We need a gantry panel loader to stand ahead of laminating lines. Our customers are board plants, and each orders one for its own hall. We'd build about 12 a year, each to order. It picks single MDF or particleboard panels off stacks and lays them down for the laminator. Panels measure up to 1,245 x 2,770 mm, and it must be rated for 200 kg. The line eats 2,000 panels in an eight-hour shift and takes them in at up to 25 m/min, at 1,240 mm above the floor.

Stacks are up to 700 mm high and 1.8 t. They arrive at one point on the plant's roller conveyor, 550 mm high. Changing a stack must not stop the feeding. Every stack has a cover board and a base board that have to be set aside. A fork truck fetches those from outside the guarded area, with tines up to 150 wide and 60 thick. Glue goes on next, so no oil on the boards. The hall is dusty, with 460 V three-phase. Everything, guarding included, has to fit 14 m along the gantry by 15 m along the panel flow, under 5.5 m of clear height.

People work right beside it, so the guarding has to meet the ISO 13855 distances, and a safety stop must never drop a panel. It sells in the middle of the market: cost matters, but a line standing still costs the customer more. Processes and suppliers are up to you.

# The design

## What the shift asks of the machine

2,000 panels in 28,800 s is one every 14.4 s. A 700 mm stack of 19 mm boards holds 36, so it lasts about 8.6 minutes.

I estimate 620 kg for the carriage and 300 kg for columns and head. With 200 kg of payload, 1.12 t travels (11 kN) and 500 kg is lifted (4.9 kN).

I put the roller table between two feeding stations, 2,350 and 2,400 mm away. A third station, further left, collects cover and base boards. At 1.5 m/s², a feeding move takes 2 x √(2.4/1.5) = 2.5 s and peaks at 1.9 m/s. The deepest pick needs 1.4 s each way at 0.8 m/s. With 0.7 s for setting down and leaving the table and 1.4 s for gripping and release, a cycle takes about 10 s.

## Carrying the load over four places

| Choice | Alternative | Why it loses |
|---|---|---|
| Two beams, 1,840 apart | One beam, carriage hung beside it | The column housing alone puts the load 262 mm off the beam: 11 kN x 0.262 m = 2.9 kN m of constant twist |
| Beam 200 x 300 x 8 | 200 x 200 x 8 | Sags 15 mm under the carriage instead of 6 |
| One-piece columns | Head hung on belts alone | At 1.5 m/s² it swings 9°, or 300 mm on 2 m of belt |
| One-piece columns | Telescope | More guides and play, and 5.5 m of height doesn't require it |
| Transfer car | Cross conveyor | Needs a right-angle transfer at each station |

Each beam spans 9,900 mm. Half the moving load at midspan gives 5.5 x 9.9/4 = 13.6 kN m. The beam's own 8.3 kN adds 10.3. Over a section modulus of 634 cm³ that is 38 MPa. Stiffness decides the section.

## Running straight on two tracks

Four 200 mm polyurethane wheels run on flat bars. Cam followers grip only the rear track; gripping both would jam wherever the gauge varies. One follower in each pair is eccentric, and is set to 0.1 mm of play at the track's widest place.

A fixed toothed belt on each beam loops over a pulley on a common shaft, so both sides advance together. The motor gives 12.7 N m x 10 = 127 N m, or 1.89 kN at the belts after losses. That accelerates 1.12 t at 1.7 m/s². Peak force is 4.7 kN.

At each end two cellular buffers of 1.2 kJ face the 2.2 kJ of a full-speed overrun, provided the drive is off, and hooks under the beams' inner strips keep the carriage from tipping. The buffers have 7 % in hand on an estimated mass, without the motor's rotor, so the carriage must be weighed, and larger ones fitted if they fall short.

## Lifting without oil over the boards

A greased rack would stand straight above faces about to be glued, so two dry flat belts lift the head. They wind on drums on one shaft. The motor gives 17.5 x 42 = 735 N m. At the fullest coil, 111 mm in radius, that leaves 6.2 kN after losses against 4.9. The brake holds 40 x 42/0.111 = 15 kN. Each belt is rated at 12 kN, so one alone carries the load. An eye watches each for slack.

The columns are 150 x 150 x 5, guided by eight rollers each. Braking at 4.2 m/s² pushes 340 kg of head and panel with 1.4 kN, up to 1.9 m below the lower rollers. Each column bends less than 1 mm.

## Gripping one panel

Twenty 120 mm cups hang on sprung stems with 30 mm of stroke. At 30 kPa and an effective 114 mm, each holds 306 N: 6.1 kN on a full panel against 2.0 kN of weight. A stop at the lift's peak of 11 kN makes that 200 x 11/500 = 4.4 kN. The brake's 15 kN could make it 6.0, and near the bottom, where the coil's radius is only 105 mm, 6.4. That is more than the cups hold, so the drive must halt the head before the brake closes. Two aluminium profiles carry the arms and are also the vacuum manifolds. At the bottom of the stroke the cups reach the rollers' 550 mm, so the last board presses them in by its own thickness.

The blower is fed ahead of the safety contactors, and the valve needs current to let go. A safety stop therefore keeps the panel.

## Stacks in, waste boards out

The car takes about 100 s to load, cross and unload: 3.7 m at 9 m/min twice, plus under 5 m at 0.1 m/s. At 0.4 m/s it would save some 36 s, but couldn't stop in time at the front curtain, so its gear motor turns at only 9.5 rpm. Its drive gives 3.1 kN, but grip sets the limit: the two driven wheels carry half of 2.9 t, and steel on steel holds about 0.15 x 14 kN = 2.1 kN, or 0.7 m/s².

Deck rollers are 108 mm in diameter. At 5 % rolling resistance a stack needs 48 N m, and the inverter allows 200. The outfeed conveyor passes through the fence and has two fork pockets, 294 wide and 107 deep.

Four eyes of our own mute each curtain that stacks pass. Those for the front come as a kit, with a hub and a cable to our safety controller, and are fitted to the plant's conveyor. The plant's own eyes would leave that muting to a control we don't answer for.

The table has 72 rollers of 80 mm, turning at 119 rpm: 30 m/min.

## Made twelve times a year

No die pays at this volume, so shapes come from stock sections, laser-cut plate, folds and turned bar. Threads and fits are drilled or reamed in jigs afterwards.

| Pieces | Material | Process |
|---|---|---|
| Posts, beams, columns | S235 | Sawn hollow section, welded |
| Tracks | S235, bright-drawn | Sawn |
| Carriage plates, feet, pads | S235 | Laser-cut, drilled in jigs |
| Hooks | S355 | Sawn, milled |
| Shafts, pins, axles | C45 | Sawn or turned; shafts ground |
| Lift drums, idlers | Aluminium 6061 | Turned |
| Column rollers | POM | Turned |
| Manifolds, arms, table frame | Aluminium 6063 | Sawn profile |
| Cup stems | Stainless 303 | Turned |
| Trays, guards, drive and wheel covers | S235 | Laser-cut, folded |

The beams are two lengths, because our saw takes 6 m. Their joint is a full V weld on a backing ring.

Motors, reducers, bearings, carriage wheels, belts, chains, conveyor rollers, cups, blower, mesh and safety devices are bought.

## Cables to three moving bodies

Cables climb the right front post to a tray on the front beam. One energy chain runs from there to the carriage; a second hangs beside the front column, and its cables go down inside the column. The car's chain lies in a floor trough. The sensors on the carriage, the car's deck and three of the conveyors meet in small hubs.

## Building and servicing it

1. Anchor the posts, bolt on the beams, shim and bolt the end ties, then fit buffers and trays.
2. Lower the carriage with its eccentrics open, then set them.
3. Bolt on the hooks and fit the travel belts.
4. Bring in columns and head, and clamp the lifting belts.
5. Lay the gantry's energy chains and cables.
6. Set up table, conveyors and car with its chain; close the fence; fit the muting eyes to the plant's conveyor; test stops and muting.

The lower column rollers are set by jack screws, the upper ones by hand in their slots, and each deck's drive chain by a jack bolt at the motor.

## Check against the brief

- **200 kg:** met by the drives; grip on porous raw board is to be tested.
- **Panel size:** met; all twenty cups fit within 1,050 x 2,640 mm.
- **2,000 a shift:** about 10 s calculated against 14.4; to be tested.
- **25 m/min at 1,240 mm:** met, 30 m/min.
- **Stack change without stopping:** the new stack is there in time, under two minutes against 8.6. Setting a cover or base board aside costs an extra trip of about 15 s, which panels already on the table must bridge; to be tested.
- **Stacks at 550 mm; truck tines:** met, rollers at 550 mm and pockets of 294 x 107 for tines of 150 x 60.
- **Clear height:** met, about 4.85 m of 5.5 with the lift overrun.
- **Floor:** met, about 12.6 x 13.4 m of 14 x 15.
- **460 V:** met, motors and blower are rated for it.
- **No oil on boards:** to be tested. Two sealed, oil-filled reducers still ride overhead, and a leaking seal would drip on the boards, so one drip tray hangs under both. It takes drips, not a reducer's whole filling, and has to be wiped out at each service.
- **Dust:** the gantry's ball bearings are sealed; to be tested in service.
- **ISO 13855:** met on paper by the car at the front curtain; open for the carriage. The travel drive stops in 0.53 s, so 1,600 x 0.53 + 128 = 976 mm is needed. Reaching over the rear curtain's edge, 1,960 mm up, counts 550 instead of 128, which makes 1,398. The rear curtain stands 1,470 mm from the panel's end, too close on an unmeasured time, so it must be taller. The curtain at the aisle's left end is still to be calculated. The car comes within 740 mm of the front curtain, which leaves it (740 - 128)/1,600 = 0.38 s to stop. From 0.4 m/s at 0.7 m/s² it would need 0.57 s, and from half that speed 0.29 s plus the controls' response, too close for a guessed grip. Geared to 0.1 m/s, it needs 0.14 s; with 0.1 s allowed for that response, that makes 0.24 s. Both stopping times are to be measured on site, as is the risk at the 100 mm gap above the table rollers. ISO 13857 allows slots up to 120 mm, 850 mm from the danger. The mesh therefore comes down to 100 mm above the rollers, and the fence post on the table's right stands 50 mm from it. Below, the runners keep the mesh 135 mm under the rollers, so a steel strip across them splits that gap into 100 and 31 mm.
- **Panel kept in a safety stop:** met by the circuit while the mains hold, provided the drive halts the head before the brake closes; missed when they fail.
- **Cost:** not costed; the parts must be priced before release.
- **Standstill:** not shown; repair times and a spares list are to be worked out.

Weak spots, all still open:

- There is no vacuum tank, so a mains failure drops the panel, inside the guarded cell, whose gate stays locked. The light curtains die with the mains, though, so a battery-backed supply must keep them, the controls, the blower and the gantry's drives working until the panel is laid down; its size is to be worked out, and it adds cost.
- The beams' weld sits at midspan, where bending peaks. Each pass loads it by 13.6 kN m/634 cm³ = 21 MPa; its fatigue life must be calculated before release, and the joint moved if that is too short.
- A full-speed buffer hit can put 80 kN on the frame and some 33 kN on an anchor. Each customer's slab and the anchors must be proved for that; if the anchors fall short, the feet need more of them, and if the slab does, the posts need footings of their own.

The model that follows doesn't have the battery-backed supply, the front curtain's muting kit or the taller rear curtain yet. As all three protect people, they hold up the release.

design.py (build123d, millimetres) builds the pieces and their assembly, and ends with product, the parts list, where each made piece names the folder of its shop programs. Part 1 of 6:

FILE: design.py
"""Twin-beam gantry panel feeder with its roller table, four stack conveyors, transfer car and guarding."""
import math
from collections import defaultdict
from contextlib import contextmanager
from functools import cache

from build123d import *
from build123d.topology import SkipClean


X, Y, Z = Vector(1, 0, 0), Vector(0, 1, 0), Vector(0, 0, 1)
ON_FLOOR = (Align.CENTER, Align.CENTER, Align.MIN)
SIDES = (-1, 1)

# Standard parts
PITCH = {3: 0.5, 4: 0.7, 5: 0.8, 6: 1, 8: 1.25, 10: 1.5, 12: 1.75, 14: 2, 16: 2, 18: 1, 20: 2.5, 9.73: 0.907, 13.16: 1.337, 20.96: 1.814}
G18, G14, G12 = 9.73, 13.16, 20.96  # ISO 228 pipe threads G1/8, G1/4, G1/2
CORE = {3: 2.5, 4: 3.3, 5: 4.2, 6: 5, 8: 6.8, 10: 8.5, 12: 10.2, 14: 12, 16: 14, 18: 17, 20: 17.5, G18: 8.8, G14: 11.8, G12: 19}
CLEAR = {3: 3.4, 4: 4.5, 5: 5.5, 6: 6.6, 8: 9, 10: 11, 12: 13.5, 14: 15.5, 16: 17.5, 20: 22}
HEXAGON = {5: (8, 3.5), 6: (10, 4), 8: (13, 5.3), 10: (16, 6.4), 12: (18, 7.5), 14: (21, 8.8), 16: (24, 10), 20: (30, 12.5)}  # ISO 4017: flats, height
CAP_HEAD = {3: (5.5, 2.5), 4: (7, 3), 5: (8.5, 4), 6: (10, 5), 8: (13, 6), 10: (16, 8), 12: (18, 10)}  # ISO 4762: head, key
NUT_H, THIN_NUT_H = {5: 4.7, 6: 5.2, 8: 6.8, 10: 8.4, 16: 14.8}, 8  # ISO 4032; ISO 4035 M16 x 1.5
FOLLOWER_WASHER = (17, 30, 3)  # ISO 7089 M16: bore, outside, thickness
RIVET_HOLE, RIVET_HEAD, RIVET_L = 9, (10, 0.5), 11  # blind rivet nut M6, reduced head
SHAFT_D, KEY_W, KEY_H, KEY_SEAT, KEYWAY_TOP = 40, 12, 8, 5, 23.3  # DIN 6885 on a 40 shaft
SHORT_KEY, DRUM_KEY, LONG_KEY = 56, 80, 125  # at rated torque none of their flanks bears more than 115 MPa
SHAFT_PLAY, MOTOR_KEY_H = 0.04, 3
UCF_SIDE, UCF_BOLTS, UCF_FLANGE, UCF_H, UCF_PASS, UCF_GRUBS, UCF_GRUB_Z = 130, 102, 16, 51, 56, (-100, 20), 43  # four-bolt flange bearing, size 208
SMALL_BEARING, WHEEL_BEARING = (25, 47, 12), (35, 72, 17)  # 6005 and 6207: bore, outside, width
SEAT_FIT, BORE_FIT, PLASTIC_FIT = 0.012, 0.02, 0.09  # how much a bearing's shaft is over, and its housing in metal or plastic under, the nominal size
PROFILE, SLOT_W, SLOT_LIP = 45, 10, 4.5  # 45 series aluminium profile, slot 10
LEAD_IN = 0.5
SUNK_HEAD = 2.24  # ISO 10642: head over thread diameter
SENSOR_D, SENSOR_NOSE, SENSOR_L, TAB_W, TAB_T = 18, 20, 57, 40, 8  # barrel sensors M18 x 1 to IEC 60947-5-2, and the tabs they are screwed into
STRAP, STRAP_SCREWS, RATING_PLATE = (100, 40, 10), 60, (100, 70, 1)
POST_PLATE_AT, CAR_PLATE_AT, OUTFEED_PLATE_AT = (4960, 1570), (1180, 470), (1930, 450)

# Gantry
BEAM_L, BEAM_W, BEAM_H, BEAM_WALL, BEAM_Y, BEAM_Z = 10340, 200, 300, 8, 920, 2540
# Beams, tracks, duct, table runners and car rails are each two lengths, as the saw takes 6 m
WELD_LAND, WELD_BEVEL, BACKING_T, BACKING_PLAY = 1, 4, 25, 1  # the beams' V butt joint and the ring behind its root
BEAM_TOP, BEAM_IN, BEAM_OUT = BEAM_Z + BEAM_H, BEAM_Y - BEAM_W / 2, BEAM_Y + BEAM_W / 2
POST_X, POST_W, FOOT_T, HEAD_T, PAD_T = 4950, 300, 25, 20, 25
POST_TOP = BEAM_Z - PAD_T - HEAD_T
FOOT_SIDE, FOOT_SHIFT, ANCHORS = 460, 90, (380, 360)
HEAD_L, HEAD_W, HEAD_SHIFT = 760, 260, 160
HEAD_BOLTS = [(x, s * 95) for x in (-185, 250, 440) for s in SIDES]
KNEE_RUN, KNEE_ANGLE, KNEE_W, KNEE_T = 350, 38, 120, 10
KNEE_DROP = KNEE_RUN * math.tan(math.radians(KNEE_ANGLE))
CAP_T = 6
# The track is bright-drawn flat bar S235JRC+C to EN 10278, h11, high enough for the cam followers to pass above its 5 mm fillet welds
TRACK_L, TRACK_W, TRACK_H, TRACK_Y, TRACK_JOINT = 9020, 40, 25, 860, -1000
STRIP_W, STRIP_H, STRIP_Z = 12, 15, 2808  # the strip that the carriage's hooks reach under
EARTH_AT = (190, 0)
TIE_X, TIE_Z, TIE_W, TIE_H, TIE_WALL, TIE_PLATE, TIE_T, TIE_BOLTS = 5050, 2700, 100, 200, 6, (220, 240), 15, (165, 170)
TIE_PAD_T, TIE_SHIM_T = 25, 2
TIE_L = 2 * (BEAM_IN - TIE_PAD_T - TIE_T) - TIE_SHIM_T
LID_X, LID_L, LID_W, LID_T, LID_LIP, LID_BOLTS = 4840, 640, 1760, 3, 70, (500, 1720)
TRAY_JOINTS, TRAY_END, TRAY_W, TRAY_H, TRAY_T, TRAY_Y, TRAY_Z = (980, 3400), 5180, 164, 165, 2, -1106, 2862
SPLICE_W, SPLICE_SCREWS = 60, 30
TRAY_BACK = 125  # lower than the front, to clear the brake's punch
BRACKET_XS = sorted(s * x for s in SIDES for x in (*TRAY_JOINTS, TRAY_END - 70))
BRACKET_T, BRACKET_Z, BRACKET_FOOT, BRACKET_BOLT_DX, BRACKET_BOLT_ZS, BRACKET_SLOT = 5, 2685, 54, 36, (2710, 2790), 8
SIGN_X, SIGN_Z, SIGN_W, SIGN_H, SIGN_T, SIGN_SCREWS, SIGN_SCREW_Z = -45, 2838, 660, 312, 3, 600, 2965
DUCT_W, DUCT_H, DUCT_WALL, DUCT_Z, GROMMET_D, GROMMET_DX = 40, 60, 3, 2590, 16, 80
EYE_XS, EYE_W, EYE_H, EYE_DEPTH, EYE_Y, EYE_Z, EYE_T, EYE_ARM_T, EYE_BOLT_YS = (355, 1490), 105, 150, 60, -1125, 2525, 2, 20, (-980, -860)
EYE_SCREW_Z, EYE_SCREWS, EYE_ARM_H = 2490, 70, 36
# Two cellular buffers take the loaded carriage's 2.2 kJ at full speed in 100 mm, with 40 kN each
BUFFER_X, BUFFER_Y, BUFFER_Z, TRAVEL_BUFFER, LUG, LUG_RIB_L, LUG_RIB_DZ = 4550, 745, 2735, (100, 150), (130, 120, 20), 200, 45
END_CAM, END_CAM_XS, END_SWITCH_X, TAB_REACH = (10, 30, 400), (-3225, 4245), 1530, 30
BELT_Y, BELT_W, BELT_T, BELT_TOOTH, BELT_PITCH, BELT_FLANK = 950, 50, 2.5, 2.5, 10, 25  # AT10
TOOTH_PLATE, BLOCK_SCREWS, CLAMP_T = (160, 75, 15), (110, 59), 12  # clamp plate AT10 for a 50 mm belt, and the plate on the belt's back
BLOCK_X, BLOCK_L, BLOCK_W, BLOCK_H, JAW_T, TENSION_LUG_X, TENSION_LUG_T = 4930, TOOTH_PLATE[0], 80, 35, 8, 5050, 20
BELT_Z, BELT_L = BEAM_TOP + BLOCK_H + TOOTH_PLATE[2] + BELT_T, 2 * BLOCK_X + BLOCK_L

# Carriage
CARRIAGE_X, WHEELBASE, WHEEL_D, WHEEL_W, HUB_D = 945, 1120, 200, 50, 170
WHEEL_Z = BEAM_TOP + TRACK_H + WHEEL_D / 2
SIDE_L, SIDE_T, SIDE_Y, SIDE_BOTTOM, SIDE_TOP = 1240, 15, 795, 2675, 3035
SIDE_IN = SIDE_Y - SIDE_T
PIN_SPIGOT, PIN_COLLAR, PIN_CAP_T, PIN_THREAD, AXLE_THREAD = 25, 44, 5, 26, 24
BUMPER_W, BUMPER_H, BUMPER_WALL = 80, 120, 4
CROSS_W, CROSS_H, CROSS_WALL, FRAME_TOP = 100, 150, 5, 2950
FOLLOWER_XS, FOLLOWER_D, FOLLOWER_W, FOLLOWER_STUD, FOLLOWER_BLOCK, FOLLOWER_BOLTS = (550, 1190), 35, 18, 32.5, (60, 122, 20), 34  # cam follower KR35
# The outer follower of each pair is a KRE35 on an eccentric collar, which sets the pair's play at the track's widest place
ECCENTRIC_D, ECCENTRIC_L, ECCENTRIC_THROW, ECCENTRIC_FLANGE, ECCENTRIC_SOCKET, FOLLOWER_PLAY = 20, 14, 1, (27.6, 0.8), (8, 6), 0.1
FOLLOWER_Z, FOLLOWER_SPAN = BEAM_TOP + TRACK_H + 1.5, TRACK_W + FOLLOWER_D + FOLLOWER_PLAY
HOOK_SPAN, HOOK_W, HOOK_H, HOOK_STEM, HOOK_NOSE, HOOK_GAP, HOOK_BOLT_ZS = 1170, 60, 100, 10, 20, 3, (2830, 2868)
HOOK_REACH = BEAM_IN - SIDE_Y - HOOK_GAP
TRAVEL_X, SHAFT_Z, PULLEY_TEETH, PULLEY_D, PULLEY_W, PULLEY_HUB = 855, 3120, 40, 125.5, 57, (72, 20)
IDLER_D, IDLER_W, IDLER_DX, STAY_DX, STAY_Z, STAY_D = 120, 56, 150, 275, 2985, 30
IDLER_Z = BELT_Z + IDLER_D / 2
DRIVE_PLATE_Y, DRIVE_PLATE_T = 988, 15
STAY_L = DRIVE_PLATE_Y - SIDE_Y
TRAVEL_SHAFT_L, LIFT_SHAFT_L = 2110, 1420
TRAVEL_RATIO, LIFT_RATIO = 10, 42
SERVO_SIDE, SERVO_PILOT, SERVO_PCD, SERVO_SHAFT, SERVO_SHAFT_L, SERVO_FLANGE = 155, 130, 165, 32, 58, 14  # IEC flange 165
TRAVEL_SERVO_L, LIFT_SERVO_L = 310, 380
REDUCER_W, BEVEL_REACH, HELICAL_CENTRES, TRAVEL_REDUCER_Y, LIFT_REDUCER_Y = 130, 160, 175, 0, -65
MAST_X, MAST_W, MAST_WALL, MAST_TOP, ARM_FROM, ARM_TO = 640, 60, 4, 3225, -1175, -640
HUB_Y, HUB_SIZE, HUB_PORTS, HEIGHT_SENSOR_AT = -220, (140, 56, 22), [(x, y) for x in (-52, 0, 52) for y in (14, -14)], (100, 2830)
# The drip tray under both reducers hangs low enough to pass under the end deck's lip
DRIP_TRAY, DRIP_T, DRIP_AT, DRIP_HANGER, DRIP_XS, DRIP_SCREW_Z = (940, 256, 30), 2, (1150, -44, 2735), (40, 55, 8), (828, 1285), 2754
DRIP_HANGER_Z = FRAME_TOP - CROSS_H - DRIP_HANGER[1] / 2
# The lift has buffers at both ends. At the bottom the cups reach the rollers' height, so that the last panel presses them in by its thickness.
TRAVEL_RANGE, LIFT_RANGE, CAR_RANGE = (-4700, 2800), (-860, 578), (-2330, 4770)

# Lift
COLUMN_X, COLUMN_Y, COLUMN_W, COLUMN_WALL, COLUMN_TOP, COLUMN_FOOT, COLUMN_FOOT_T, COLUMN_BOLTS, COLUMN_CAP_T = 1065, 500, 150, 5, 4025, (200, 240), 15, (150, 200), 12
CABLE_WAY, CABLE_WAY_AT, OVERRUN = 36, (-7, 44.5), 5
HOUSING_IN, HOUSING_T, HOUSING_BOTTOM = (350, 300), 12, 2350
CROSS_DX = HOUSING_IN[0] / 2 + HOUSING_T + CROSS_W / 2
GUIDE_D, GUIDE_W, AXLE_D, AXLE_SLEEVE, AXLE_SHIM = 64, 120, 32, (30, 2.5), (13, 30, 1)
GUIDE_OFF = (COLUMN_W + GUIDE_D) / 2
SIDE_GUIDE_ZS, FACE_GUIDE_ZS, JACK_DX, JACK_DY = (2425, 2890), (2470, 2760), 95, 110
STROKE_CAM, STROKE_CAM_DX, STROKE_SWITCH_Z, STROKE_GAP, CAM_GROOVE = (12, 6), -33, 2535, 2, (22, 7)
STROKE_CAM_ZS = (STROKE_SWITCH_Z - LIFT_RANGE[1] + 8, STROKE_SWITCH_Z - LIFT_RANGE[0] + OVERRUN)  # the switch loses it 8 before the upper buffers, and as the lower ones touch
SLACK_EYE_Z = 2755
LIFT_X, DRUM_D, DRUM_RIM, DRUM_W, DRUM_HUB, LIFT_BELT_T, COIL_TURNS = 1332, 192, 250, 66, (80, 24), 3, 4
DRUM_GROOVE = BELT_W + 0.6
COIL_R = DRUM_D / 2 + COIL_TURNS * LIFT_BELT_T
# The belt's end lies clamped on a flat inside the drum's core, and rises to it on a curve; 2.6 turns stay wound at the bottom of the stroke
DRUM_FLAT, DRUM_CURVE, DRUM_POCKET_W, KEEPER_L, KEEPER_SCREWS, KEEPER_SINK = 78, 50, 20, 76, 24, 0.5
CURVE_ANGLE = math.degrees(math.acos((DRUM_FLAT - DRUM_CURVE) / (DRUM_D / 2 - DRUM_CURVE)))
FLAT_FROM, FLAT_TO = -56, (DRUM_D / 2 - DRUM_CURVE) * math.sin(math.radians(CURVE_ANGLE))
LIFT_BELT_X = LIFT_X - COIL_R - LIFT_BELT_T / 2
STAND_Y, STAND_W, STAND_T, STAND_TOP = 640, 160, 15, 3245
CLEVIS, CLEVIS_GAP, CLEVIS_FLOOR, CLEVIS_BOLTS, BELT_PIN_D, BELT_PIN_HEAD, BELT_PIN_Z = (40, 80, 90), 54, 45, 44, 25, (32, 5), 68
CLEVIS_X = LIFT_BELT_X - (LIFT_BELT_T + BELT_PIN_D) / 2
# The belt wraps the fixed pin by 205 degrees, which leaves the jaws a quarter of its pull: with half their 18 kN lost to creep, the end holds 30 kN, 5.5 times the peak.
JAW_Z, JAW_W, JAW_H, JAW_SCREWS = 1890, 84, 70, [(x, y) for x in (-32, 32) for y in (-24, 0, 24)]
BUFFER_D, BUFFER_H = 75, 60
STOP_LEG, STOP_T, STOP_L, STOP_SCREWS, STOP_SCREW_UP, NUT_PLATE = 120, 15, 110, 60, 45, (100, 50, 12)
BUFFER_PAD, BUFFER_OFF = (60, 44, 10), HOUSING_IN[1] / 2 + HOUSING_T
STOP_Z = FRAME_TOP + BUFFER_PAD[2] + BUFFER_H - LIFT_RANGE[0] + OVERRUN
TOP_ARM_FROM, TOP_ARM_TO, TOP_ARM_SCREWS = 665, 1110, (1015, 1090)
CHAIN_W, CHAIN_PITCH, TRAVEL_CHAIN_H, LIFT_CHAIN_H, CHAIN_SCREWS, CHAIN_END_T = 96, 70, 56, 44, 50, 4
TRAVEL_CHAIN_Y, TRAVEL_CHAIN_FIXED, TRAVEL_CHAIN_BEND, TRAVEL_CHAIN_R = -1120, -490, -2260, 200
CHAIN_LOW, CHAIN_HIGH = TRAY_Z + TRAY_T + TRAVEL_CHAIN_H / 2, MAST_TOP - RIVET_HEAD[1] - TRAVEL_CHAIN_H / 2
CHAIN_SAG, SAG_R = [(-1900, CHAIN_LOW + 2 * TRAVEL_CHAIN_R), (-750, 3025), (150, CHAIN_HIGH)], 1600
LIFT_CHAIN_X, LIFT_CHAIN_BEND, LIFT_CHAIN_R = 722, 2890, 100

# Suction head
PLATE_Z, PLATE_T, PLATE_W, PLATE_L, PLATE_NOSE = 1700, 12, 600, 1260, 490
PLATE_TOP = PLATE_Z + PLATE_T
SPINE_DX, SPINE_FROM, SPINE_TO, SPINE_CHAMBER, SPINE_PORTS, SPINE_SCREW_YS = 245, -1460, 1200, (33, 32), 47, (-560, -190, 190, 560)
SPINE_Z = PLATE_Z - PROFILE
END_CAP_T, GASKET_T, GASKET_SET = 8, 2, 1.6
ARM_YS, ARM_L, CROSS_PLATE, CROSS_PLATE_T, CROSS_SCREWS = (-1375, -745, -115, 515, 1145), 1280, 96, 15, 70
ARM_Z = PLATE_Z - 2 * PROFILE - CROSS_PLATE_T - PROFILE / 2
CUP_DXS = [(-560, -330, -10, 370)] * 3 + [(-560, -330, 120, 370)] * 2
HOLDER, HOLDER_SCREWS, STEM_D, STEM_PLAY, STEM_STROKE = (50, 30, 65), 34, 16, 0.1, 30
CUP_D, CUP_Z, CUP_H, SEAT_D, SEAT_T, STEM_STOP_D, STEM_THREADS = 120, 1410, 36, 28, 5, 19, (14, 11)
SPRING_D, SPRING_WIRE, SPRING_COILS, SPRING_FREE = 24, 1.8, 11, 105
HOLDER_BOTTOM = ARM_Z - HOLDER[2] / 2
STEM_L, SPRING_L = HOLDER_BOTTOM + HOLDER[2] - CUP_Z - CUP_H, HOLDER_BOTTOM - CUP_Z - CUP_H - SEAT_T
LINK_HOSE_Y, FEED_HOSE_Y, PORT_LEADS = -1080, 200, (230, 150, 150, 150)
BLOWER_AT, BLOWER_H, BLOWER_D, BLOWER_FEET = (1085, 60), 195, 330, (220, 120)
FILTER_AT, FILTER_D, FILTER_L, FILTER_FEET = (1385, -270), 90, 250, (160, 116)
VALVE_AT, VALVE_FEET = (1470, -120), (110, 0)
BOX_AT, BOX_SIZE, BOX_WALL, BOX_FEET, BOARD_SIZE, BOARD_HOLES, BOARD_T, BOARD_Z, BOARD_CORNER = (860, -260), (90, 120, 50), 3, (0, 140), (64, 80), (54, 70), 1.6, 11, 2

# Roller table
TABLE_X, TABLE_FROM, TABLE_L, TABLE_W, TABLE_Z = 1100, -1740, 7440, 1820, 1035
BIG_PROFILE = 2 * PROFILE
TABLE_TOP = TABLE_Z + BIG_PROFILE
RUNNER_DXS, BEARER_YS, LEG_DXS = (-865, -365, 155, 865), (-1695, -1380, 365, 1890, 3650, 5450), (-820, 910)
LEG_W, LEG_DEPTH, LEG_T, LEG_PLATE_T, LEG_PLATE, LEG_PLATE_IN, LEG_SCREW_IN = 70, 200, 4, 10, (220, 150), 67, 105
LEG_H = TABLE_Z - BIG_PROFILE - 2 * LEG_PLATE_T
BRACE_W, BRACE_T, BRACE_ZS, BRACE_IN = 35, 4, (120, 880), 40
BRACE_RUN = LEG_DXS[1] - LEG_DXS[0] - 2 * BRACE_IN
BRACE_L = math.hypot(BRACE_RUN, BRACE_ZS[1] - BRACE_ZS[0])
FEED_D, FEED_Z, FEED_PITCH, FEED_COUNT, FEED_FROM, FEED_DRIVEN = 80, 1200, 100, 72, -1570, 30
FEED_HEAD_D, FEED_TEETH, FEED_TRACKS, FEED_DRIVE_TRACK, FEED_BELT_WS, FEED_BELT_T, FEED_AXLE = 49.6, 20, (879, 894), 228, (12, 21), 3, 12  # toothed drive head 8M
COMB_T, COMB_COUNT, COMB_SCREW_YS = 4, 2, (-1650, -850, 50, 850, 1650)
COMB_L, COMB_SCREW_Z = FEED_COUNT * FEED_PITCH / COMB_COUNT, TABLE_Z + 1.5 * PROFILE
BELT_GUARD_L, BELT_GUARD_TOP = COMB_L / 2, 1234  # two lengths, over the belts that can be reached from outside the fence
FEED_MOTOR_Z, FEED_MOUNT_T = 900, 8
END_FENCE_H, END_FENCE_FOOT, END_FENCE_T, PROFILE_CAP_T = 155, 70, 4, 4
GAP_STRIP = (TABLE_W - 20, 40)
TABLE_BASKET_X, TABLE_BASKET_Z, HANGER_T = 1620, 840, 4
HANGER_YS = [y - PROFILE / 2 for y in BEARER_YS[1:4]]
SIDE_GUIDE_H, GUSSET, GUSSET_W, GUSSET_T, GUSSET_SCREW = (14, 65), 85, 42, 8, 58
ROPE_YS, ROPE_OUT, ROPE_BOX, ROPE_SCREWS, FOOT_PLATE_T = (3000, 5400), 100, (200, 60, 60), 240, 4

# Roller decks: four stack conveyors and the car's
DECK_L, DECK_IN, DECK_TOP, DECK_Y, DECK_XS = 3700, 902, 550, 100, (3450, -1300, -3420)
ROLLER_D, ROLLER_COUNT, LINK_PITCH, SPROCKET_TEETH, CHAIN_TRACKS = 108, 17, 15.875, 13, (850, 878)  # chain 10B-1
ROLLER_PITCH, ROLLER_Z = 13.5 * LINK_PITCH, DECK_TOP - ROLLER_D / 2
ROLLER_YS = [(k - (ROLLER_COUNT - 1) / 2) * ROLLER_PITCH for k in range(ROLLER_COUNT)]
OUTFEED_AT, OUTFEED_PLACES, FORK_PLACES, OUTFEED_LEG_YS = (DECK_XS[2], 4370), 22, (11, 15), (-1950, -1100, -140, 750, 1210, 2140)
OUTFEED_L, OUTFEED_TABS = OUTFEED_PLACES * ROLLER_PITCH, [k * ROLLER_PITCH for k in (-4.5, -1.5, 1.5, 4.5)]
OUTFEED_YS = [(k - (OUTFEED_PLACES - 1) / 2) * ROLLER_PITCH for k in range(OUTFEED_PLACES)]
OUTFEED_ROLLER_YS = [y for k, y in enumerate(OUTFEED_YS) if k not in FORK_PLACES][::-1]
FORK_W, FORK_H, FORK_T, FORK_Z, STACK_AXLE = 300, 80, 3, 440, 25
TRUCK_RAIL_JOINT, RAIL_BELLY, FLARE_PLACES, FLARE_L, FLARE_T = -4 * ROLLER_PITCH, 40, (9, 13, 17), 500, 4
SPROCKET_R, SPROCKET_HUB, CHAIN_PLATE = LINK_PITCH / 2 / math.sin(math.pi / SPROCKET_TEETH), 26, 14.7
RAIL_T, RAIL_H, RAIL_Z = 10, 140, 380
DECK_LEG, DECK_LEG_WALL, DECK_LEG_YS, DECK_LEG_ZS, PLUG_T = (60, 80), 4, (-1560, -820, 500, 1400), (115, 435), 20
LEFT_LEG_YS, STACK_GUIDE_L, STACK_GUIDE_ZS, STACK_GUIDE_T = (-1100, -640, 950, 1510), 3260, (560, 610), 6
DECK_TIE, DECK_TIE_WALL, DECK_TIE_ZS = 50, 3, (205, 400)
GUARD_T, GUARD_TOP, GUARD_W, GUARD_TABS, GUARD_SCREW_Z = 2, 548, 80, (-650, 0, 650), 490
SKIRT_BOTTOM, SKIRT_NOTCH = 446, 60  # the inner skirt of the guards that stand outside the fence
GEARBOX, GEARBOX_BOLTS, MOTOR_PLATE_T, TABLE_SHAFT_D, DECK_SHAFT_D = (150, 150, 170), 102, 8, 25, 30
DRIVE_COVER, DRIVE_COVER_SCREWS = (200, 88, 166), 232
DRIVE_LINKS = 56  # round two rollers and the motor
DRIVE_DROP = math.sqrt(((DRIVE_LINKS - SPROCKET_TEETH) * LINK_PITCH - ROLLER_PITCH) ** 2 - ROLLER_PITCH ** 2) / 2
DECK_MOTOR_Z = ROLLER_Z - DRIVE_DROP
MOTOR_SLOT, JACK_LUG, JACK_LUG_UP = (2, -10), (44, 44, 12), 90  # a jack bolt pushes the motor down its slots, for 2 % of wear in the chain
STOP_BAR, STOP_BAR_OUT, STOP_BAR_Z = (60, 60, 5), 40, 575
STACK_EYE_DX, STACK_EYE_DY, STACK_EYE_Z, MUTING_YS, OUTFEED_EYE_Y, DECK_HUB_AT = 560, 1640, 430, (-1885, -1465), 1930, (-400, 408)
JUNCTION_AT, JUNCTION_BOX = (4875, 920), (110, 220, 70)
GUIDE_BAR, GUIDE_BAR_Z, GUIDE_BAR_YS, GUIDE_BAR_X, GUIDE_ROD_L = (30, 50, 3000), 585, (-1400, -530, 320, 1180), -870, 150
COVER_BOARD_X, BOARD_LIFT, CUP_PRESS = DECK_XS[0] - 205, 800, 15
PANEL_W, BOARD_L, STACK_L, STACK_H, STACK_SHEETS, PANEL_T = 1245, 2464, 2770, 720, 36, 25
STACK_Y, BOARD_PICK = DECK_Y - STACK_EYE_DY + STACK_L / 2, DECK_TOP + PANEL_T - CUP_Z

# Transfer car
CAR_X, CAR_Y, CAR_RAIL_YS, CAR_RAIL, CAR_RAIL_FROM, CAR_RAIL_TO = -1320, -3650, (-1460, 1040), (40, 20), -5000, 4790
RAIL_L, RAIL_SCREW_ZS, RAIL_SINK = (CAR_RAIL_TO - CAR_RAIL_FROM) / 2, range(450, 4500, 1000), 18
GUIDED_PLAY, FLOATING_PLAY = 1, 4  # the rear rail guides the car; the front wheels take up the error in gauge
ANGLE_H, ANGLE_W, ANGLE_T = 150, 75, 6
SILL_W, SILL_H, SILL_WALL, SILL_DX, SILL_Z, SILL_FROM, SILL_TO = 120, 100, 6, 930, 90, -1580, 1240
CAR_TIE_YS, UPRIGHT_YS, UPRIGHT, SHOE, SHOE_DX, SHOE_BOLTS = (-1460, -60, 1040), (-1290, -60, 1100), (60, 120), (150, 260, 12), 915, 200
SHOE_PAD_T = 15
CAR_TIE, UPRIGHT_WALL = (80, 80, 5), 4
CAR_WHEEL_DX, CAR_WHEEL_D, CAR_WHEEL_RIM, CAR_WHEEL_W, CHEEK_IN, CHEEK_T = 1170, 200, 220, 64, 38, 15
CAR_AXLE_Z = CAR_RAIL[1] + CAR_WHEEL_D / 2
SILL_OUT = SILL_DX + SILL_W / 2
STUB_L = 2 * (CHEEK_IN + CHEEK_T + UCF_H + 1)
CAR_MOTOR_Y, SLEEVE, SLEEVE_L = 450, (51, 5), CHEEK_IN + CHEEK_T + 2 - CAR_WHEEL_W / 2
COVER_L, COVER_W, COVER_TOP, COVER_BOTTOM, COVER_T, COVER_DX, COVER_SCREW_Y, COVER_BEVEL = 290, 222, 240, 25, 3, 1165, 66, 30
BASKET, BASKET_DX, BASKET_WIRE, RAIL_STOP = (100, 50), 770, 4, (80, 30)
SWITCH_YS, SWITCH_DX, SWITCH_STROKE, SWITCH_PRESS = [560 + 62 * k for k in range(5)], SILL_OUT + 20, 6, 4
CAM_W, CAM_H, CAM_TOE, CAM_RAIL_W, CAM_RAIL_T = 20, 20, 15, 40, 10
CAM_LS = {"Slow": (415, 810), "Stop": (100, 250)}  # a cam and its rail
CAMS = [("Slow", 0, 0, -245), ("Stop", 0, 3, -25), ("Slow", 1, 1, -80), ("Stop", 1, 4, 5), ("Slow", 2, 0, 245), ("Stop", 2, 2, 25)]  # kind, station, switch, and distance from where that switch docks
TOW_DX, TOW_W, TOW_T, TOW_Z = 200, 60, 15, SILL_Z + CAR_TIE[1] / 2
CAR_CHAIN_BEND, CAR_CHAIN_XS = -4950, (-1400, -2000, -3400, -4600)

# Floor ducts, fence and console
TROUGH_Y, TROUGH_W, TROUGH_H, TROUGH_L, TROUGH_TO, TROUGH_COUNT, DUCT_T = -2135, 190, 90, 2550, 3710, 4, 3
TROUGH_HOLE_IN, TROUGH_ANCHOR_X, LANE_W, DIVIDER_FOOT, GLIDE_BAR = 70, -50, CHAIN_W + 6, 62, (20, 20, 2)
TROUGH_HOLE_ZS, LANE_X = (TROUGH_HOLE_IN, TROUGH_L / 2, TROUGH_L - TROUGH_HOLE_IN), (TROUGH_W - LANE_W) / 2 - DUCT_T
CAR_CHAIN_Y, GLIDE_Z, GLIDE_COUNT = TROUGH_Y - LANE_X, DUCT_T + LIFT_CHAIN_H - GLIDE_BAR[1] / 2, 2
CAR_CHAIN_FIXED, CAR_CHAIN_LOW, CAR_CHAIN_HIGH = TROUGH_TO - GLIDE_COUNT * TROUGH_L - TROUGH_HOLE_IN, DUCT_T + LIFT_CHAIN_H / 2, TOW_Z - LIFT_CHAIN_H / 2
CAR_CHAIN_RUN = list(zip(CAR_CHAIN_XS, (CAR_CHAIN_HIGH, CAR_CHAIN_LOW + LIFT_CHAIN_H, CAR_CHAIN_LOW + LIFT_CHAIN_H, CAR_CHAIN_LOW + 2 * LIFT_CHAIN_R)))
TREAD_Y, TREAD_W, TREAD_H, TREAD_L, TREAD_FROM, BRANCH_X, BRANCH_L = -1900, 250, 65, 2900, -450, 5150, 630
TREAD_FOOT, TREAD_NOTCH, STUB_X, TREAD_STUB_L, STUB_NOTCH = 22, (150, 44), TROUGH_TO + 140, 270, 90
SUPPLY_X, SUPPLY_BOX, SUPPLY_EARS, GLAND_L, GLAND_PITCH, GLAND_COLUMNS, GLAND_ROWS, TERMINALS_IN = 5950, (210, 620, 500), (150, 680), 28, 45, 12, 3, 100
FENCE_H, FENCE_POST, FENCE_WALL, FENCE_FOOT, FENCE_FOOT_T, MESH_BOTTOM, MESH_UNDER_TABLE, MESH_OVER_TABLE = 2180, 50, 3, 130, 8, 150, TABLE_Z - 10, 1340
MESH_SCREW_ZS, MESH_STAGGER, MESH_LUG_IN, BRACE_FOOT = (480, 900, 1450, 1920), 15, 40, (130, 420)
FENCE_Y, FENCE_XS, WALL_FENCE_YS, SIDE_FENCE_YS = 2800, (5410, 4690, 3390, 2090, 150, -1310, -2180), (1340, 40, -1260, -2720), (-3960, -4830)
FRONT_FENCE_Y, FRONT_FENCE_XS, SLANT_L = -6340, (2110, 70, -1230, -2530, -3990, -5230), 1630
SLANT_ANGLE = math.degrees(math.acos((SIDE_FENCE_YS[-1] - FRONT_FENCE_Y) / SLANT_L))
LEFT_FENCE_XS, LEFT_FENCE_YS = (-4650, -5950), (1340, -120, -1580)
CURTAIN_POST, CURTAIN_H, CURTAIN_IN, CURTAIN_SCREWS, CURTAIN_ZS, CURTAIN_FOOT_D, CURTAIN_ANCHOR_R = 100, 2240, 100, 1360, (620, 280), 180, 72  # its lower screw over a conveyor, and over the floor
OPENINGS = [(DECK_XS[2], FENCE_Y - CURTAIN_IN, 2100), (DECK_XS[0], FRONT_FENCE_Y + CURTAIN_IN, 2300)]  # where stacks pass the fence: middle, and distance between the posts
GATE_BAY, GATE_SWING, GATE_PIN, GATE_PIN_D, GATE_SEAT = FENCE_XS[-2] - FENCE_XS[-1], 90, (-40, 20), 12, -23
LOCK_DEPTH, LOCK_Z, TONGUE_Z, GATE_STOP_Z, STATION, STATION_DROP = 48, 940, 1090, 1350, (68, 68, 54), 70
LOCK_SCREW_ZS, LINTEL_L = (MESH_SCREW_ZS[1] + MESH_STAGGER, MESH_SCREW_ZS[2] - MESH_STAGGER), GATE_BAY + FENCE_POST + 40
GATE_SIGN, GATE_SIGN_Z, GATE_SIGN_SCREWS, MESH_WIRE = (330, 400, 2), 1620, (238, 300), 4
CONSOLE_AT, CONSOLE, CONSOLE_Z, PEDESTAL, POST_WALL = (-400, 4500), (540, 180, 500), 1020, 80, 4
PEDESTAL_HOLE, PEDESTAL_HOLE_Z = 24, 40
PANEL_SCREWS, PANEL_Z = (304, 150), 325
STOP_BUTTON = (195, 80)
BUTTONS = [(x, z) for x in range(-175, 126, 60) for z in (60, 130)]


# Features that many pieces share

def at(x, y, z, up=Z, along=None):
    """A place: the piece's z points along up, its x along along; a piece that lies level keeps its y upward."""
    return Location(Plane((x, y, z), along or (X if abs(up.Z) > 0.9 else Z.cross(up)), up))


def grid(dx, dy, x=0, y=0):
    return list(dict.fromkeys((x + i * dx / 2, y + j * dy / 2) for i in SIDES for j in SIDES))


def holes(d, points, way, depth):
    with Locations([at(*p, way) for p in points]):
        Cylinder(d / 2, depth, align=ON_FLOOR, mode=Mode.SUBTRACT)


def tapped_holes(d, points, way, depth):
    """Blind threads, drilled three pitches deeper."""
    holes(d, points, way, depth)
    holes(CORE[d], points, way, depth + 3 * PITCH[d])


def sunk_holes(d, points, way, depth):
    """Clearance holes with the countersink of an ISO 10642 screw."""
    with Locations([at(*p, -way) for p in points]):
        CounterSinkHole(CLEAR[d] / 2, SUNK_HEAD * d / 2, depth, 90)


def circles(d, points):
    with Locations(points):
        Circle(d / 2, mode=Mode.SUBTRACT)


def window(w, h, x=0, y=0, r=15):
    with Locations((x, y)):
        RectangleRounded(w, h, r, mode=Mode.SUBTRACT)


def shaft_slot(x, y, angle):
    """An open slot through which a shaft is laid into a bearing plate."""
    with Locations(Pos(x, y) * Rot(0, 0, angle) * Pos(200, 0)):
        SlotCenterToCenter(400, UCF_PASS, mode=Mode.SUBTRACT)


def block(size, x=0, y=0, z=0, mode=Mode.ADD):
    with Locations((x, y, z)):
        Box(*size, align=ON_FLOOR, mode=mode)


def boss(d, h, place=Location(), mode=Mode.ADD):
    with Locations(place):
        Cylinder(d / 2, h, align=ON_FLOOR, mode=mode)


def hollow_section(w, h, wall):
    """Cold-formed tube to EN 10219: the corner radius is twice the wall."""
    with BuildSketch() as section:
        RectangleRounded(w, h, 2 * wall)
        RectangleRounded(w - 2 * wall, h - 2 * wall, wall, mode=Mode.SUBTRACT)
    return section.sketch


def angle_section(w, h, t):
    with BuildSketch() as section:
        Polygon((0, 0), (w, 0), (w, t), (t, t), (t, h), (0, h), align=None)
    return section.sketch


def tube(w, h, wall, length):
    with BuildPart() as piece:
        extrude(hollow_section(w, h, wall), amount=length)
    return piece.part


def plate(w, h, t, r=5, d=None, points=()):
    with BuildPart() as piece:
        with BuildSketch():
            RectangleRounded(w, h, r)
            if d:
                circles(d, points)
        extrude(amount=t)
    return piece.part


def folded_section(points, t):
    """Sheet t thick along a centre line, bent with an inside radius of 1.5 t."""
    line = [Vector(*p) for p in points]
    normals = [Z.cross((b - a).normalized()) for a, b in zip(line, line[1:])]
    shifts = [(a + b) * (t / 2 / (1 + a.dot(b))) for a, b in zip(normals[:1] + normals, normals + normals[-1:])]
    with BuildSketch() as section:
        Polygon(*[p - s for p, s in zip(line, shifts)], *[p + s for p, s in zip(line, shifts)][::-1], align=None)
        for p, s, a, b in zip(line[1:], shifts[1:], normals, normals[1:]):
            turn = math.copysign(1, a.cross(b).Z)
            for corner, r in ((p + s * turn, 1.5 * t), (p - s * turn, 2.5 * t)):
                fillet(section.vertices().sort_by_distance(corner)[0], r)
    return section.sketch


def flange(x, y, out, span, height, t):
    """Folds a flange up from the edge of a plate at (x, y); its outside stands 2.5 t beyond that edge."""
    section = folded_section([(-t, t / 2), (2 * t, t / 2), (2 * t, height)], t)
    extrude(Plane((x, y, 0), out, out.cross(Z)) * section, amount=span / 2, both=True)


def turned_section(steps):
    """Half section through (diameter, z) corners, for a revolve about Z."""
    with BuildSketch(Plane.XZ) as section:
        Polygon(*[(d / 2, z) for d, z in steps], align=None)
    return section.sketch


def rims(piece, d, *zs):
    """The circular edges of one diameter at the given heights."""
    return [e for e in piece.edges().filter_by(GeomType.CIRCLE) if abs(2 * e.radius - d) < 0.005 and any(abs(e.arc_center.Z - z) < 0.005 for z in zs)]


def keyway(length, z=0):
    block((KEYWAY_TOP, KEY_W, length), KEYWAY_TOP / 2, 0, z, Mode.SUBTRACT)


def slotted_section(w, h, slots, rooms):
    """Aluminium profile; slots are (x, y, angle of the face's normal), rooms (x, y, w, h, r)."""
    half = [(1, SLOT_W / 2), (-SLOT_LIP, SLOT_W / 2), (-SLOT_LIP, 10), (-10, 10), (-14, 6)]
    with BuildSketch() as section:
        RectangleRounded(w, h, 3)
        with Locations([Pos(x, y) * Rot(0, 0, angle) for x, y, angle in slots]):
            Polygon(*half, *[(u, -v) for u, v in half[::-1]], align=None, mode=Mode.SUBTRACT)
        for x, y, a, b, r in rooms:
            if 2 * r >= a:
                circles(a, [(x, y)])
            else:
                window(a, b, x, y, r)
    return section.sketch


def profile_section(columns, rows):
    w, h = columns * PROFILE, rows * PROFILE
    xs, ys = [(k - (columns - 1) / 2) * PROFILE for k in range(columns)], [(k - (rows - 1) / 2) * PROFILE for k in range(rows)]
    slots = [(x, s * h / 2, s * 90) for x in xs for s in SIDES] + [(s * w / 2, y, 90 - s * 90) for y in ys for s in SIDES]
    rooms = [(x, y, 10, 10, 5) for x in xs for y in ys] + [(x, y, 7, 7, 2) for x, y in grid(w - 12, h - 12)]
    if (columns, rows) == (1, 2):
        rooms += [(0, 0, 38, 19, 2)]
    if columns == rows == 2:
        rooms += [(0, 0, 36, 36, 6)] + [(s * 31.5, 0, 21, 19, 2) for s in SIDES] + [(0, s * 31.5, 19, 21, 2) for s in SIDES]
    return slotted_section(w, h, slots, rooms)


def spine_section():
    """A profile whose closed chamber is the vacuum manifold."""
    return slotted_section(PROFILE, BIG_PROFILE, [(0, s * PROFILE, s * 90) for s in SIDES], [(0, 0, *SPINE_CHAMBER, 4)] + [(x, y, 7, 20, 2) for x, y in grid(33, 64)])


# Standard parts

def make_bolt(d, length):
    with BuildPart() as bolt:
        with BuildSketch():
            RegularPolygon(HEXAGON[d][0] / 2, 6, major_radius=False)
        extrude(amount=HEXAGON[d][1])
        boss(d, length, Pos(0, 0, -length))
    return bolt.part


def make_screw(d, length):
    with BuildPart() as screw:
        boss(CAP_HEAD[d][0], d)
        boss(d, length, Pos(0, 0, -length))
        with BuildSketch(Plane.XY.offset(d)):
            RegularPolygon(CAP_HEAD[d][1] / 2, 6, major_radius=False)
        extrude(amount=-d / 2, mode=Mode.SUBTRACT)
    return screw.part


def make_sunk_screw(d, length):
    head = SUNK_HEAD * d
    with BuildPart() as screw:
        revolve(turned_section([(0, -length), (d, -length), (d, (d - head) / 2), (head, 0), (0, 0)]))
        with BuildSketch():
            RegularPolygon((CAP_HEAD[d][1] - 1) / 2, 6, major_radius=False)
        extrude(amount=-0.4 * d, mode=Mode.SUBTRACT)
    return screw.part


def make_nut(d, height=None):
    with BuildPart() as nut:
        with BuildSketch():
            RegularPolygon(HEXAGON[d][0] / 2, 6, major_radius=False)
            circles(d, [(0, 0)])
        extrude(amount=height or NUT_H[d])
    return nut.part


def make_rivet_nut():
    """At its set length, without the collar that folds out behind the wall."""
    head, t = RIVET_HEAD
    with BuildPart() as nut:
        revolve(turned_section([(6, -RIVET_L), (RIVET_HOLE, -RIVET_L), (RIVET_HOLE, 0), (head, 0), (head, t), (7.2, t), (7.2, -4.5), (6, -4.5)]))
    return nut.part


def make_rod(d, length):
    with BuildPart() as rod:
        boss(d, length, Pos(0, 0, -length))
    return rod.part


def make_slot_nut(d, xs):
    with BuildPart() as nut:
        block((xs[-1] - xs[0] + 20, 19, 5), z=-SLOT_LIP - 5)
        block((xs[-1] - xs[0] + 20, SLOT_W - 0.4, SLOT_LIP - 1), z=-SLOT_LIP)
        holes(d, [(x, 0, 0) for x in xs], -Z, 10)
    return nut.part


def make_floor_anchor(d, grip):
    """The part that stands in the concrete is left out."""
    washer = 0.15 * d
    with BuildPart() as anchor:
        boss(d, grip + 1.4 * d)
        boss(1.85 * d, washer, Pos(0, 0, grip))
        with BuildSketch(Plane.XY.offset(grip + washer)):
            RegularPolygon(HEXAGON[d][0] / 2, 6, major_radius=False)
        extrude(amount=0.9 * d)
    return anchor.part


def make_rail_screw():
    """The part that stands in the concrete is left out."""
    top, head = CAR_RAIL[1] - 0.2, RAIL_SINK - 0.4
    with BuildPart() as screw:
        revolve(turned_section([(0, 0), (8, 0), (8, top - (head - 8) / 2), (head, top), (0, top)]))
        with BuildSketch(Plane.XY.offset(top)):
            RegularPolygon(2.5, 6, major_radius=False)
        extrude(amount=-3.5, mode=Mode.SUBTRACT)
    return screw.part


def make_cable_lug():
    with BuildPart() as lug:
        boss(16, 1.5)
        block((14, 10, 1.5), 10)
        boss(9, 14, at(12, 0, 4.5, X))
        holes(8.4, [(0, 0, 0)], Z, 1.5)
    return lug.part


def make_barrel_sensor():
    """It looks along -z; its lock nut stands on z = 0, and it ends in an M12 plug."""
    with BuildPart() as sensor:
        revolve(turned_section([(0, -SENSOR_NOSE), (SENSOR_D, -SENSOR_NOSE), (SENSOR_D, SENSOR_L - 12), (12, SENSOR_L - 12), (12, SENSOR_L), (0, SENSOR_L)]))
        with BuildSketch():
            RegularPolygon(12, 6, major_radius=False)
        extrude(amount=4)
    return sensor.part


def sensor_tab(reach):
    """The sensor's thread is at the origin, the welded end at x = reach."""
    with BuildPart() as tab:
        with BuildSketch() as outline:
            with Locations((reach, 0)):
                Rectangle(reach + TAB_W / 2, TAB_W, align=(Align.MAX, Align.CENTER))
            fillet(outline.vertices().group_by(Axis.X)[0], 10)
            circles(SENSOR_D, [(0, 0)])
        extrude(amount=TAB_T)
    return tab.part


def make_box_strap():
    return plate(*STRAP, 3, 6, grid(STRAP_SCREWS, 0))


def make_rating_plate():
    return plate(*RATING_PLATE, 4)


def make_bearing_ring(size, outer):
    bore, outside, width = size
    split = bore + 0.35 * (outside - bore)
    with BuildPart() as ring:
        with BuildSketch():
            Circle((outside if outer else split) / 2)
            circles(split + 0.1 if outer else bore, [(0, 0)])
        extrude(amount=width)
    return ring.part


def make_flange_bearing_housing():
    with BuildPart() as housing:
        with BuildSketch():
            RectangleRounded(UCF_SIDE, UCF_SIDE, 14)
            circles(16, grid(UCF_BOLTS, UCF_BOLTS))
        extrude(amount=UCF_FLANGE)
        with Locations((0, 0, UCF_FLANGE)):
            Cone(50, 46, 20, align=ON_FLOOR)
        boss(7, 57, at(0, 0, 27, Y))  # grease nipple
        boss(53.1, UCF_H, mode=Mode.SUBTRACT)
    return housing.part


GRUBS = [Rot(0, 0, angle) * at(SHAFT_D / 2 + 6, 0, UCF_GRUB_Z, X) for angle in UCF_GRUBS]


def make_flange_bearing_insert():
    with BuildPart() as ring:
        boss(53, UCF_H - 2, Pos(0, 0, 2))
        boss(SHAFT_D, UCF_H, mode=Mode.SUBTRACT)
        for grub in GRUBS:
            boss(8, 8, grub * Pos(0, 0, -7), Mode.SUBTRACT)
    return ring.part


def motor_key(d, length, z, mode=Mode.ADD):
    """The DIN 6885 key in a motor's shaft, or its keyway in a hub."""
    reach = d / 2 + MOTOR_KEY_H + (0.3 if mode == Mode.SUBTRACT else 0)
    block((reach, 8 if d <= 30 else 10, length), reach / 2, 0, z, mode)

def make_key(length):
    with BuildPart() as key:
        with BuildSketch():
            SlotOverall(length, KEY_W)
        extrude(amount=KEY_H)
    return key.part


def keyed_shaft(length, keys):
    """Bright shaft with key seats on its +x side, each given as (distance from the middle, length)."""
    with BuildPart() as shaft:
        Cylinder((SHAFT_D - SHAFT_PLAY) / 2, length)
        chamfer(shaft.edges().filter_by(GeomType.CIRCLE), LEAD_IN)
        with BuildSketch(Plane((SHAFT_D / 2 - KEY_SEAT, 0, 0), Z, X)):
            for z, long in keys:
                with Locations((z, 0)):
                    SlotOverall(long, KEY_W)
        extrude(amount=KEY_SEAT, mode=Mode.SUBTRACT)
    return shaft.part


# Gantry frame

def make_post():
    return tube(POST_W, BEAM_W, BEAM_WALL, POST_TOP - FOOT_T)


def make_post_foot():
    with BuildPart() as foot:
        add(plate(FOOT_SIDE, FOOT_SIDE, FOOT_T, 15, 26, grid(*ANCHORS)))
        holes(8, [(*EARTH_AT, 0)], Z, FOOT_T)
    return foot.part


def make_post_head():
    return plate(HEAD_L, HEAD_W, HEAD_T, 8, CLEAR[20], [(x - HEAD_SHIFT, y) for x, y in HEAD_BOLTS])


def make_beam_pad():
    return plate(HEAD_L, HEAD_W, PAD_T, 8, 20, [(x - HEAD_SHIFT, y) for x, y in HEAD_BOLTS])


def make_knee_web():
    with BuildPart() as web:
        with BuildSketch():
            Polygon((0, -20), (0, -KNEE_DROP), (KNEE_RUN, 0), (20, 0), align=None)
        extrude(amount=KNEE_T)
    return web.part


def make_knee_strut():
    length, slope = math.hypot(KNEE_RUN, KNEE_DROP), math.tan(math.radians(KNEE_ANGLE))
    with BuildPart() as strut:
        with BuildSketch(Plane.XZ):
            Polygon((0, 0), (KNEE_T, -KNEE_T * slope), (KNEE_T, length + KNEE_T / slope), (0, length), align=None)
        extrude(amount=KNEE_W / 2, both=True)
    return strut.part


def beam(end, lid=0):
    """The left or right length of a beam, along z from the gantry's middle; its x points to the rear, its y up."""
    with BuildPart() as piece:
        extrude(hollow_section(BEAM_W, BEAM_H, BEAM_WALL), amount=end * BEAM_L / 2)
        joint = piece.faces().sort_by(Axis((0, 0, 0), Z * end))[0]
        chamfer(joint.outer_wire().edges(), BEAM_WALL - WELD_LAND, WELD_BEVEL, reference=joint)
        if lid:
            holes(8, [(lid * (LID_BOLTS[1] / 2 - BEAM_Y), BEAM_H / 2, LID_X + s * LID_BOLTS[0] / 2) for s in SIDES], -Y, BEAM_WALL)
    return piece.part


def make_left_rear_beam():
    return beam(-1)


def make_right_rear_beam():
    return beam(1, 1)


def bracket_holes(end):
    holes(8, [(-BEAM_W / 2, z - BEAM_Z - BEAM_H / 2, x - BRACKET_BOLT_DX) for x in BRACKET_XS if x * end > 0 for z in BRACKET_BOLT_ZS], X, BEAM_WALL)


def make_left_front_beam():
    with BuildPart() as piece:
        add(beam(-1))
        bracket_holes(-1)
    return piece.part


def make_right_front_beam():
    with BuildPart() as piece:
        add(beam(1, -1))
        bracket_holes(1)
        holes(8, [(y + BEAM_Y, -BEAM_H / 2, x) for x in EYE_XS for y in EYE_BOLT_YS], Y, BEAM_WALL)
    return piece.part


def make_beam_cap():
    return plate(BEAM_W - BEAM_WALL, BEAM_H - BEAM_WALL, CAP_T, 12, 8.5, [(0, -110)])


def make_backing_ring():
    """Lines up the two lengths of a beam, and backs the root of their weld."""
    w, h = [size - 2 * BEAM_WALL - BACKING_PLAY for size in (BEAM_W, BEAM_H)]
    with BuildPart() as ring:
        with BuildSketch():
            RectangleRounded(w, h, BEAM_WALL + 2)
            window(w - 60, h - 60)
        extrude(amount=BACKING_T)
    return ring.part


def flat_bar(w, h, length):
    with BuildPart() as bar:
        block((w, h, length))
    return bar.part


def make_track():
    return flat_bar(TRACK_W, TRACK_H, TRACK_L / 2 - TRACK_JOINT)


def make_short_track():
    return flat_bar(TRACK_W, TRACK_H, TRACK_L / 2 + TRACK_JOINT)


def make_hold_down_strip():
    return flat_bar(STRIP_W, STRIP_H, TRACK_L / 2)


def make_end_cam():
    return flat_bar(*END_CAM)


def make_end_tie():
    return tube(TIE_W, TIE_H, TIE_WALL, TIE_L)


def make_tie_plate():
    return plate(*TIE_PLATE, TIE_T, 8, CLEAR[16], grid(*TIE_BOLTS))


def make_tie_pad():
    return plate(*TIE_PLATE, TIE_PAD_T, 8, 16, grid(*TIE_BOLTS))


def make_tie_shim():
    """Takes up what the welded frames differ in width."""
    return plate(*TIE_PLATE, TIE_SHIM_T, 8, CLEAR[16], grid(*TIE_BOLTS))


def make_end_deck():
    with BuildPart() as deck:
        with BuildSketch():
            RectangleRounded(LID_L, LID_W, 5)
            circles(CLEAR[8], grid(*LID_BOLTS))
        extrude(amount=LID_T)
        flange(-LID_L / 2, 0, -X, 2 * BUFFER_Y - TRAVEL_BUFFER[0] - 60, LID_LIP, LID_T)
    return deck.part


def channel_section(w, h, t, other=None):
    return folded_section([(-(w - t) / 2, h), (-(w - t) / 2, t / 2), ((w - t) / 2, t / 2), ((w - t) / 2, other or h)], t)


def tray_length(length):
    with BuildPart() as tray:
        extrude(channel_section(TRAY_W, TRAY_H, TRAY_T, TRAY_BACK), amount=length / 2, both=True)
        holes(CLEAR[6], [(-TRAY_W / 2, TRAY_H / 2, s * (length - SPLICE_SCREWS) / 2) for s in SIDES], X, TRAY_T)
    return tray.part


def make_tray():
    return tray_length(TRAY_JOINTS[1] - TRAY_JOINTS[0])


def make_end_tray():
    return tray_length(TRAY_END - TRAY_JOINTS[1])


def make_tray_splice():
    return plate(SPLICE_W, TRAY_H - 10, TRAY_T, 3, CLEAR[6], grid(SPLICE_SCREWS, 0))


def make_anchor_tray():
    """The length of tray that holds the energy chain's fixed end and the sign."""
    with BuildPart() as tray:
        add(tray_length(2 * TRAY_JOINTS[0]))
        holes(CLEAR[6], [(TRAVEL_CHAIN_Y - TRAY_Y + s * CHAIN_SCREWS / 2, 0, TRAVEL_CHAIN_FIXED) for s in SIDES], Y, TRAY_T)
        holes(CLEAR[6], [(-TRAY_W / 2, SIGN_SCREW_Z - TRAY_Z, SIGN_X + s * SIGN_SCREWS / 2) for s in SIDES], X, TRAY_T)
    return tray.part


def make_tray_bracket():
    """Its x points away from the beam's face, its y up."""
    reach, seat, top = -TRAY_Y + TRAY_W / 2 - BEAM_OUT, TRAY_Z - BRACKET_Z, BEAM_TOP - BRACKET_Z - 20
    root = 2.5 * BRACKET_T
    with BuildPart() as bracket:
        with BuildSketch():
            Polygon((root, 0), (root + 20, 0), (reach, seat - 25), (reach, seat), (root, seat), align=None)
        extrude(amount=BRACKET_T)
        flange(root, top / 2, -X, top, BRACKET_FOOT, BRACKET_T)
        with BuildSketch(Plane.YZ):
            with Locations([(z - BRACKET_Z, BRACKET_BOLT_DX) for z in BRACKET_BOLT_ZS]):
                SlotCenterToCenter(BRACKET_SLOT, CLEAR[8], rotation=90)
        extrude(amount=BRACKET_T, mode=Mode.SUBTRACT)
    return bracket.part


def make_sign():
    return plate(SIGN_W, SIGN_H, SIGN_T, 4, CLEAR[6], grid(SIGN_SCREWS, 0, 0, SIGN_SCREW_Z - SIGN_Z))


def make_beam_duct():
    return tube(DUCT_W, DUCT_H, DUCT_WALL, BEAM_L / 2)


def make_sensor_duct():
    with BuildPart() as duct:
        add(make_beam_duct())
        holes(GROMMET_D, [(0, -DUCT_H / 2, x + GROMMET_DX) for x in EYE_XS], Y, DUCT_WALL)
    return duct.part


def make_grommet(d, wall, bore):
    with BuildPart() as grommet:
        revolve(turned_section([(bore, -2), (d + 5, -2), (d + 5, 0), (d, 0), (d, wall), (d + 2, wall), (d - 1, wall + 3), (bore, wall + 3)]))
    return grommet.part


def make_sensor_arm():
    """Stands on edge under the beam; its x runs back from the hood, and y = 0 is the hood's screw."""
    back, top = EYE_BOLT_YS[1] + 20 - EYE_Y - EYE_T, BEAM_Z - EYE_SCREW_Z
    pads = [y - EYE_Y - EYE_T for y in EYE_BOLT_YS]
    with BuildPart() as arm:
        with BuildSketch():
            Rectangle(back, EYE_ARM_H, align=(Align.MIN, Align.CENTER))
            with Locations([(x, top / 2) for x in pads]):
                Rectangle(40, top)
        extrude(amount=EYE_ARM_T)
        holes(CLEAR[8], [(x, -EYE_ARM_H / 2, EYE_ARM_T / 2) for x in pads], Y, top + EYE_ARM_H / 2)
        tapped_holes(6, [(0, 0, EYE_ARM_T / 2)], X, 14)
    return arm.part


def make_sensor_hood():
    with BuildPart() as hood:
        with BuildSketch():
            Rectangle(EYE_W - 5 * EYE_T, EYE_H - 5 * EYE_T)
            circles(CLEAR[6], [(0, EYE_Z - EYE_SCREW_Z)])
            circles(CLEAR[4], grid(EYE_SCREWS, 0, 0, EYE_Z - EYE_SCREW_Z))
        extrude(amount=EYE_T)
        for s in SIDES:
            flange(s * (EYE_W / 2 - 2.5 * EYE_T), 0, X * s, EYE_H - 8 * EYE_T, EYE_DEPTH, EYE_T)
        flange(0, 2.5 * EYE_T - EYE_H / 2, -Y, EYE_W - 8 * EYE_T, EYE_DEPTH, EYE_T)
    return hood.part


def make_optical_sensor():
    """It straddles the arm, and looks down beside it."""
    with BuildPart() as sensor:
        block((88, 30, 45), y=-36)
        for s in SIDES:
            block((22, 34, 45), s * (EYE_SCREWS / 2 - 2), -5)
        boss(18, 6, at(2 - EYE_SCREWS / 2, 12, 28, Y))
        holes(4, [(s * EYE_SCREWS / 2, 0, 0) for s in SIDES], Z, 10)
    return sensor.part


def make_buffer_lug():
    return plate(*LUG, 3, 12, [(BEAM_IN - BUFFER_Y - LUG[0] / 2, 0)])


def make_buffer_rib():
    """Backs the lug; its x runs along the beam, its y away from it."""
    with BuildPart() as rib:
        with BuildSketch():
            Polygon((12, 0), (LUG_RIB_L, 0), (LUG_RIB_L, 12), (12, LUG[0] - 10), (0, LUG[0] - 10), (0, 12), align=None)
        extrude(amount=KNEE_T / 2, both=True)
    return rib.part


def make_travel_buffer():
    d, h = TRAVEL_BUFFER
    with BuildPart() as buffer:
        revolve(turned_section([(0, -LUG[2]), (12, -LUG[2]), (12, 0), (d, 0), (d, h), (0, h)]))
        fillet(rims(buffer, d, h), 15)
    return buffer.part


def make_buffer():
    with BuildPart() as buffer:
        revolve(turned_section([(0, -PLATE_T), (12, -PLATE_T), (12, 0), (BUFFER_D, 0), (BUFFER_D, 12), (0.55 * BUFFER_D, BUFFER_H), (0, BUFFER_H)]))
    return buffer.part


def make_tension_lug():
    with BuildPart() as lug:
        with BuildSketch():
            Polygon((-BLOCK_W / 2, 0), (BLOCK_W / 2, 0), (BLOCK_W / 2, 30), (20, 55), (-20, 55), (-BLOCK_W / 2, 30), align=None)
            circles(CLEAR[16], [(0, BLOCK_H / 2)])
        extrude(amount=TENSION_LUG_T)
    return lug.part


def make_tension_block():
    with BuildPart() as piece:
        Box(BLOCK_W, BLOCK_H, BLOCK_L)
        tapped_holes(16, [(0, 0, BLOCK_L / 2)], -Z, 60)
        tapped_holes(8, [(x, BLOCK_H / 2, z) for z, x in grid(*BLOCK_SCREWS)], -Y, 18)
    return piece.part


def make_belt_clamp():
    return plate(*TOOTH_PLATE[:2], CLAMP_T, 4, CLEAR[8], grid(*BLOCK_SCREWS))


def tooth_gaps(y, x=0):
    """The gaps of an AT10 belt along one clamp plate; the tips of its teeth lie at y."""
    with BuildSketch() as gaps:
        with Locations((x, y)), GridLocations(BELT_PITCH, 0, TOOTH_PLATE[0] // BELT_PITCH, 1):
            Trapezoid(BELT_PITCH / 2, BELT_TOOTH, 90 - BELT_FLANK, align=(Align.CENTER, Align.MIN))
    return gaps.sketch


def make_toothed_plate():
    length, w, h = TOOTH_PLATE
    with BuildPart() as piece:
        block((length, w, h - BELT_TOOTH))
        extrude(Plane.XZ * tooth_gaps(h - BELT_TOOTH), amount=w / 2, both=True)
        holes(CLEAR[8], [(x, y, 0) for x, y in grid(*BLOCK_SCREWS)], Z, h)
    return piece.part
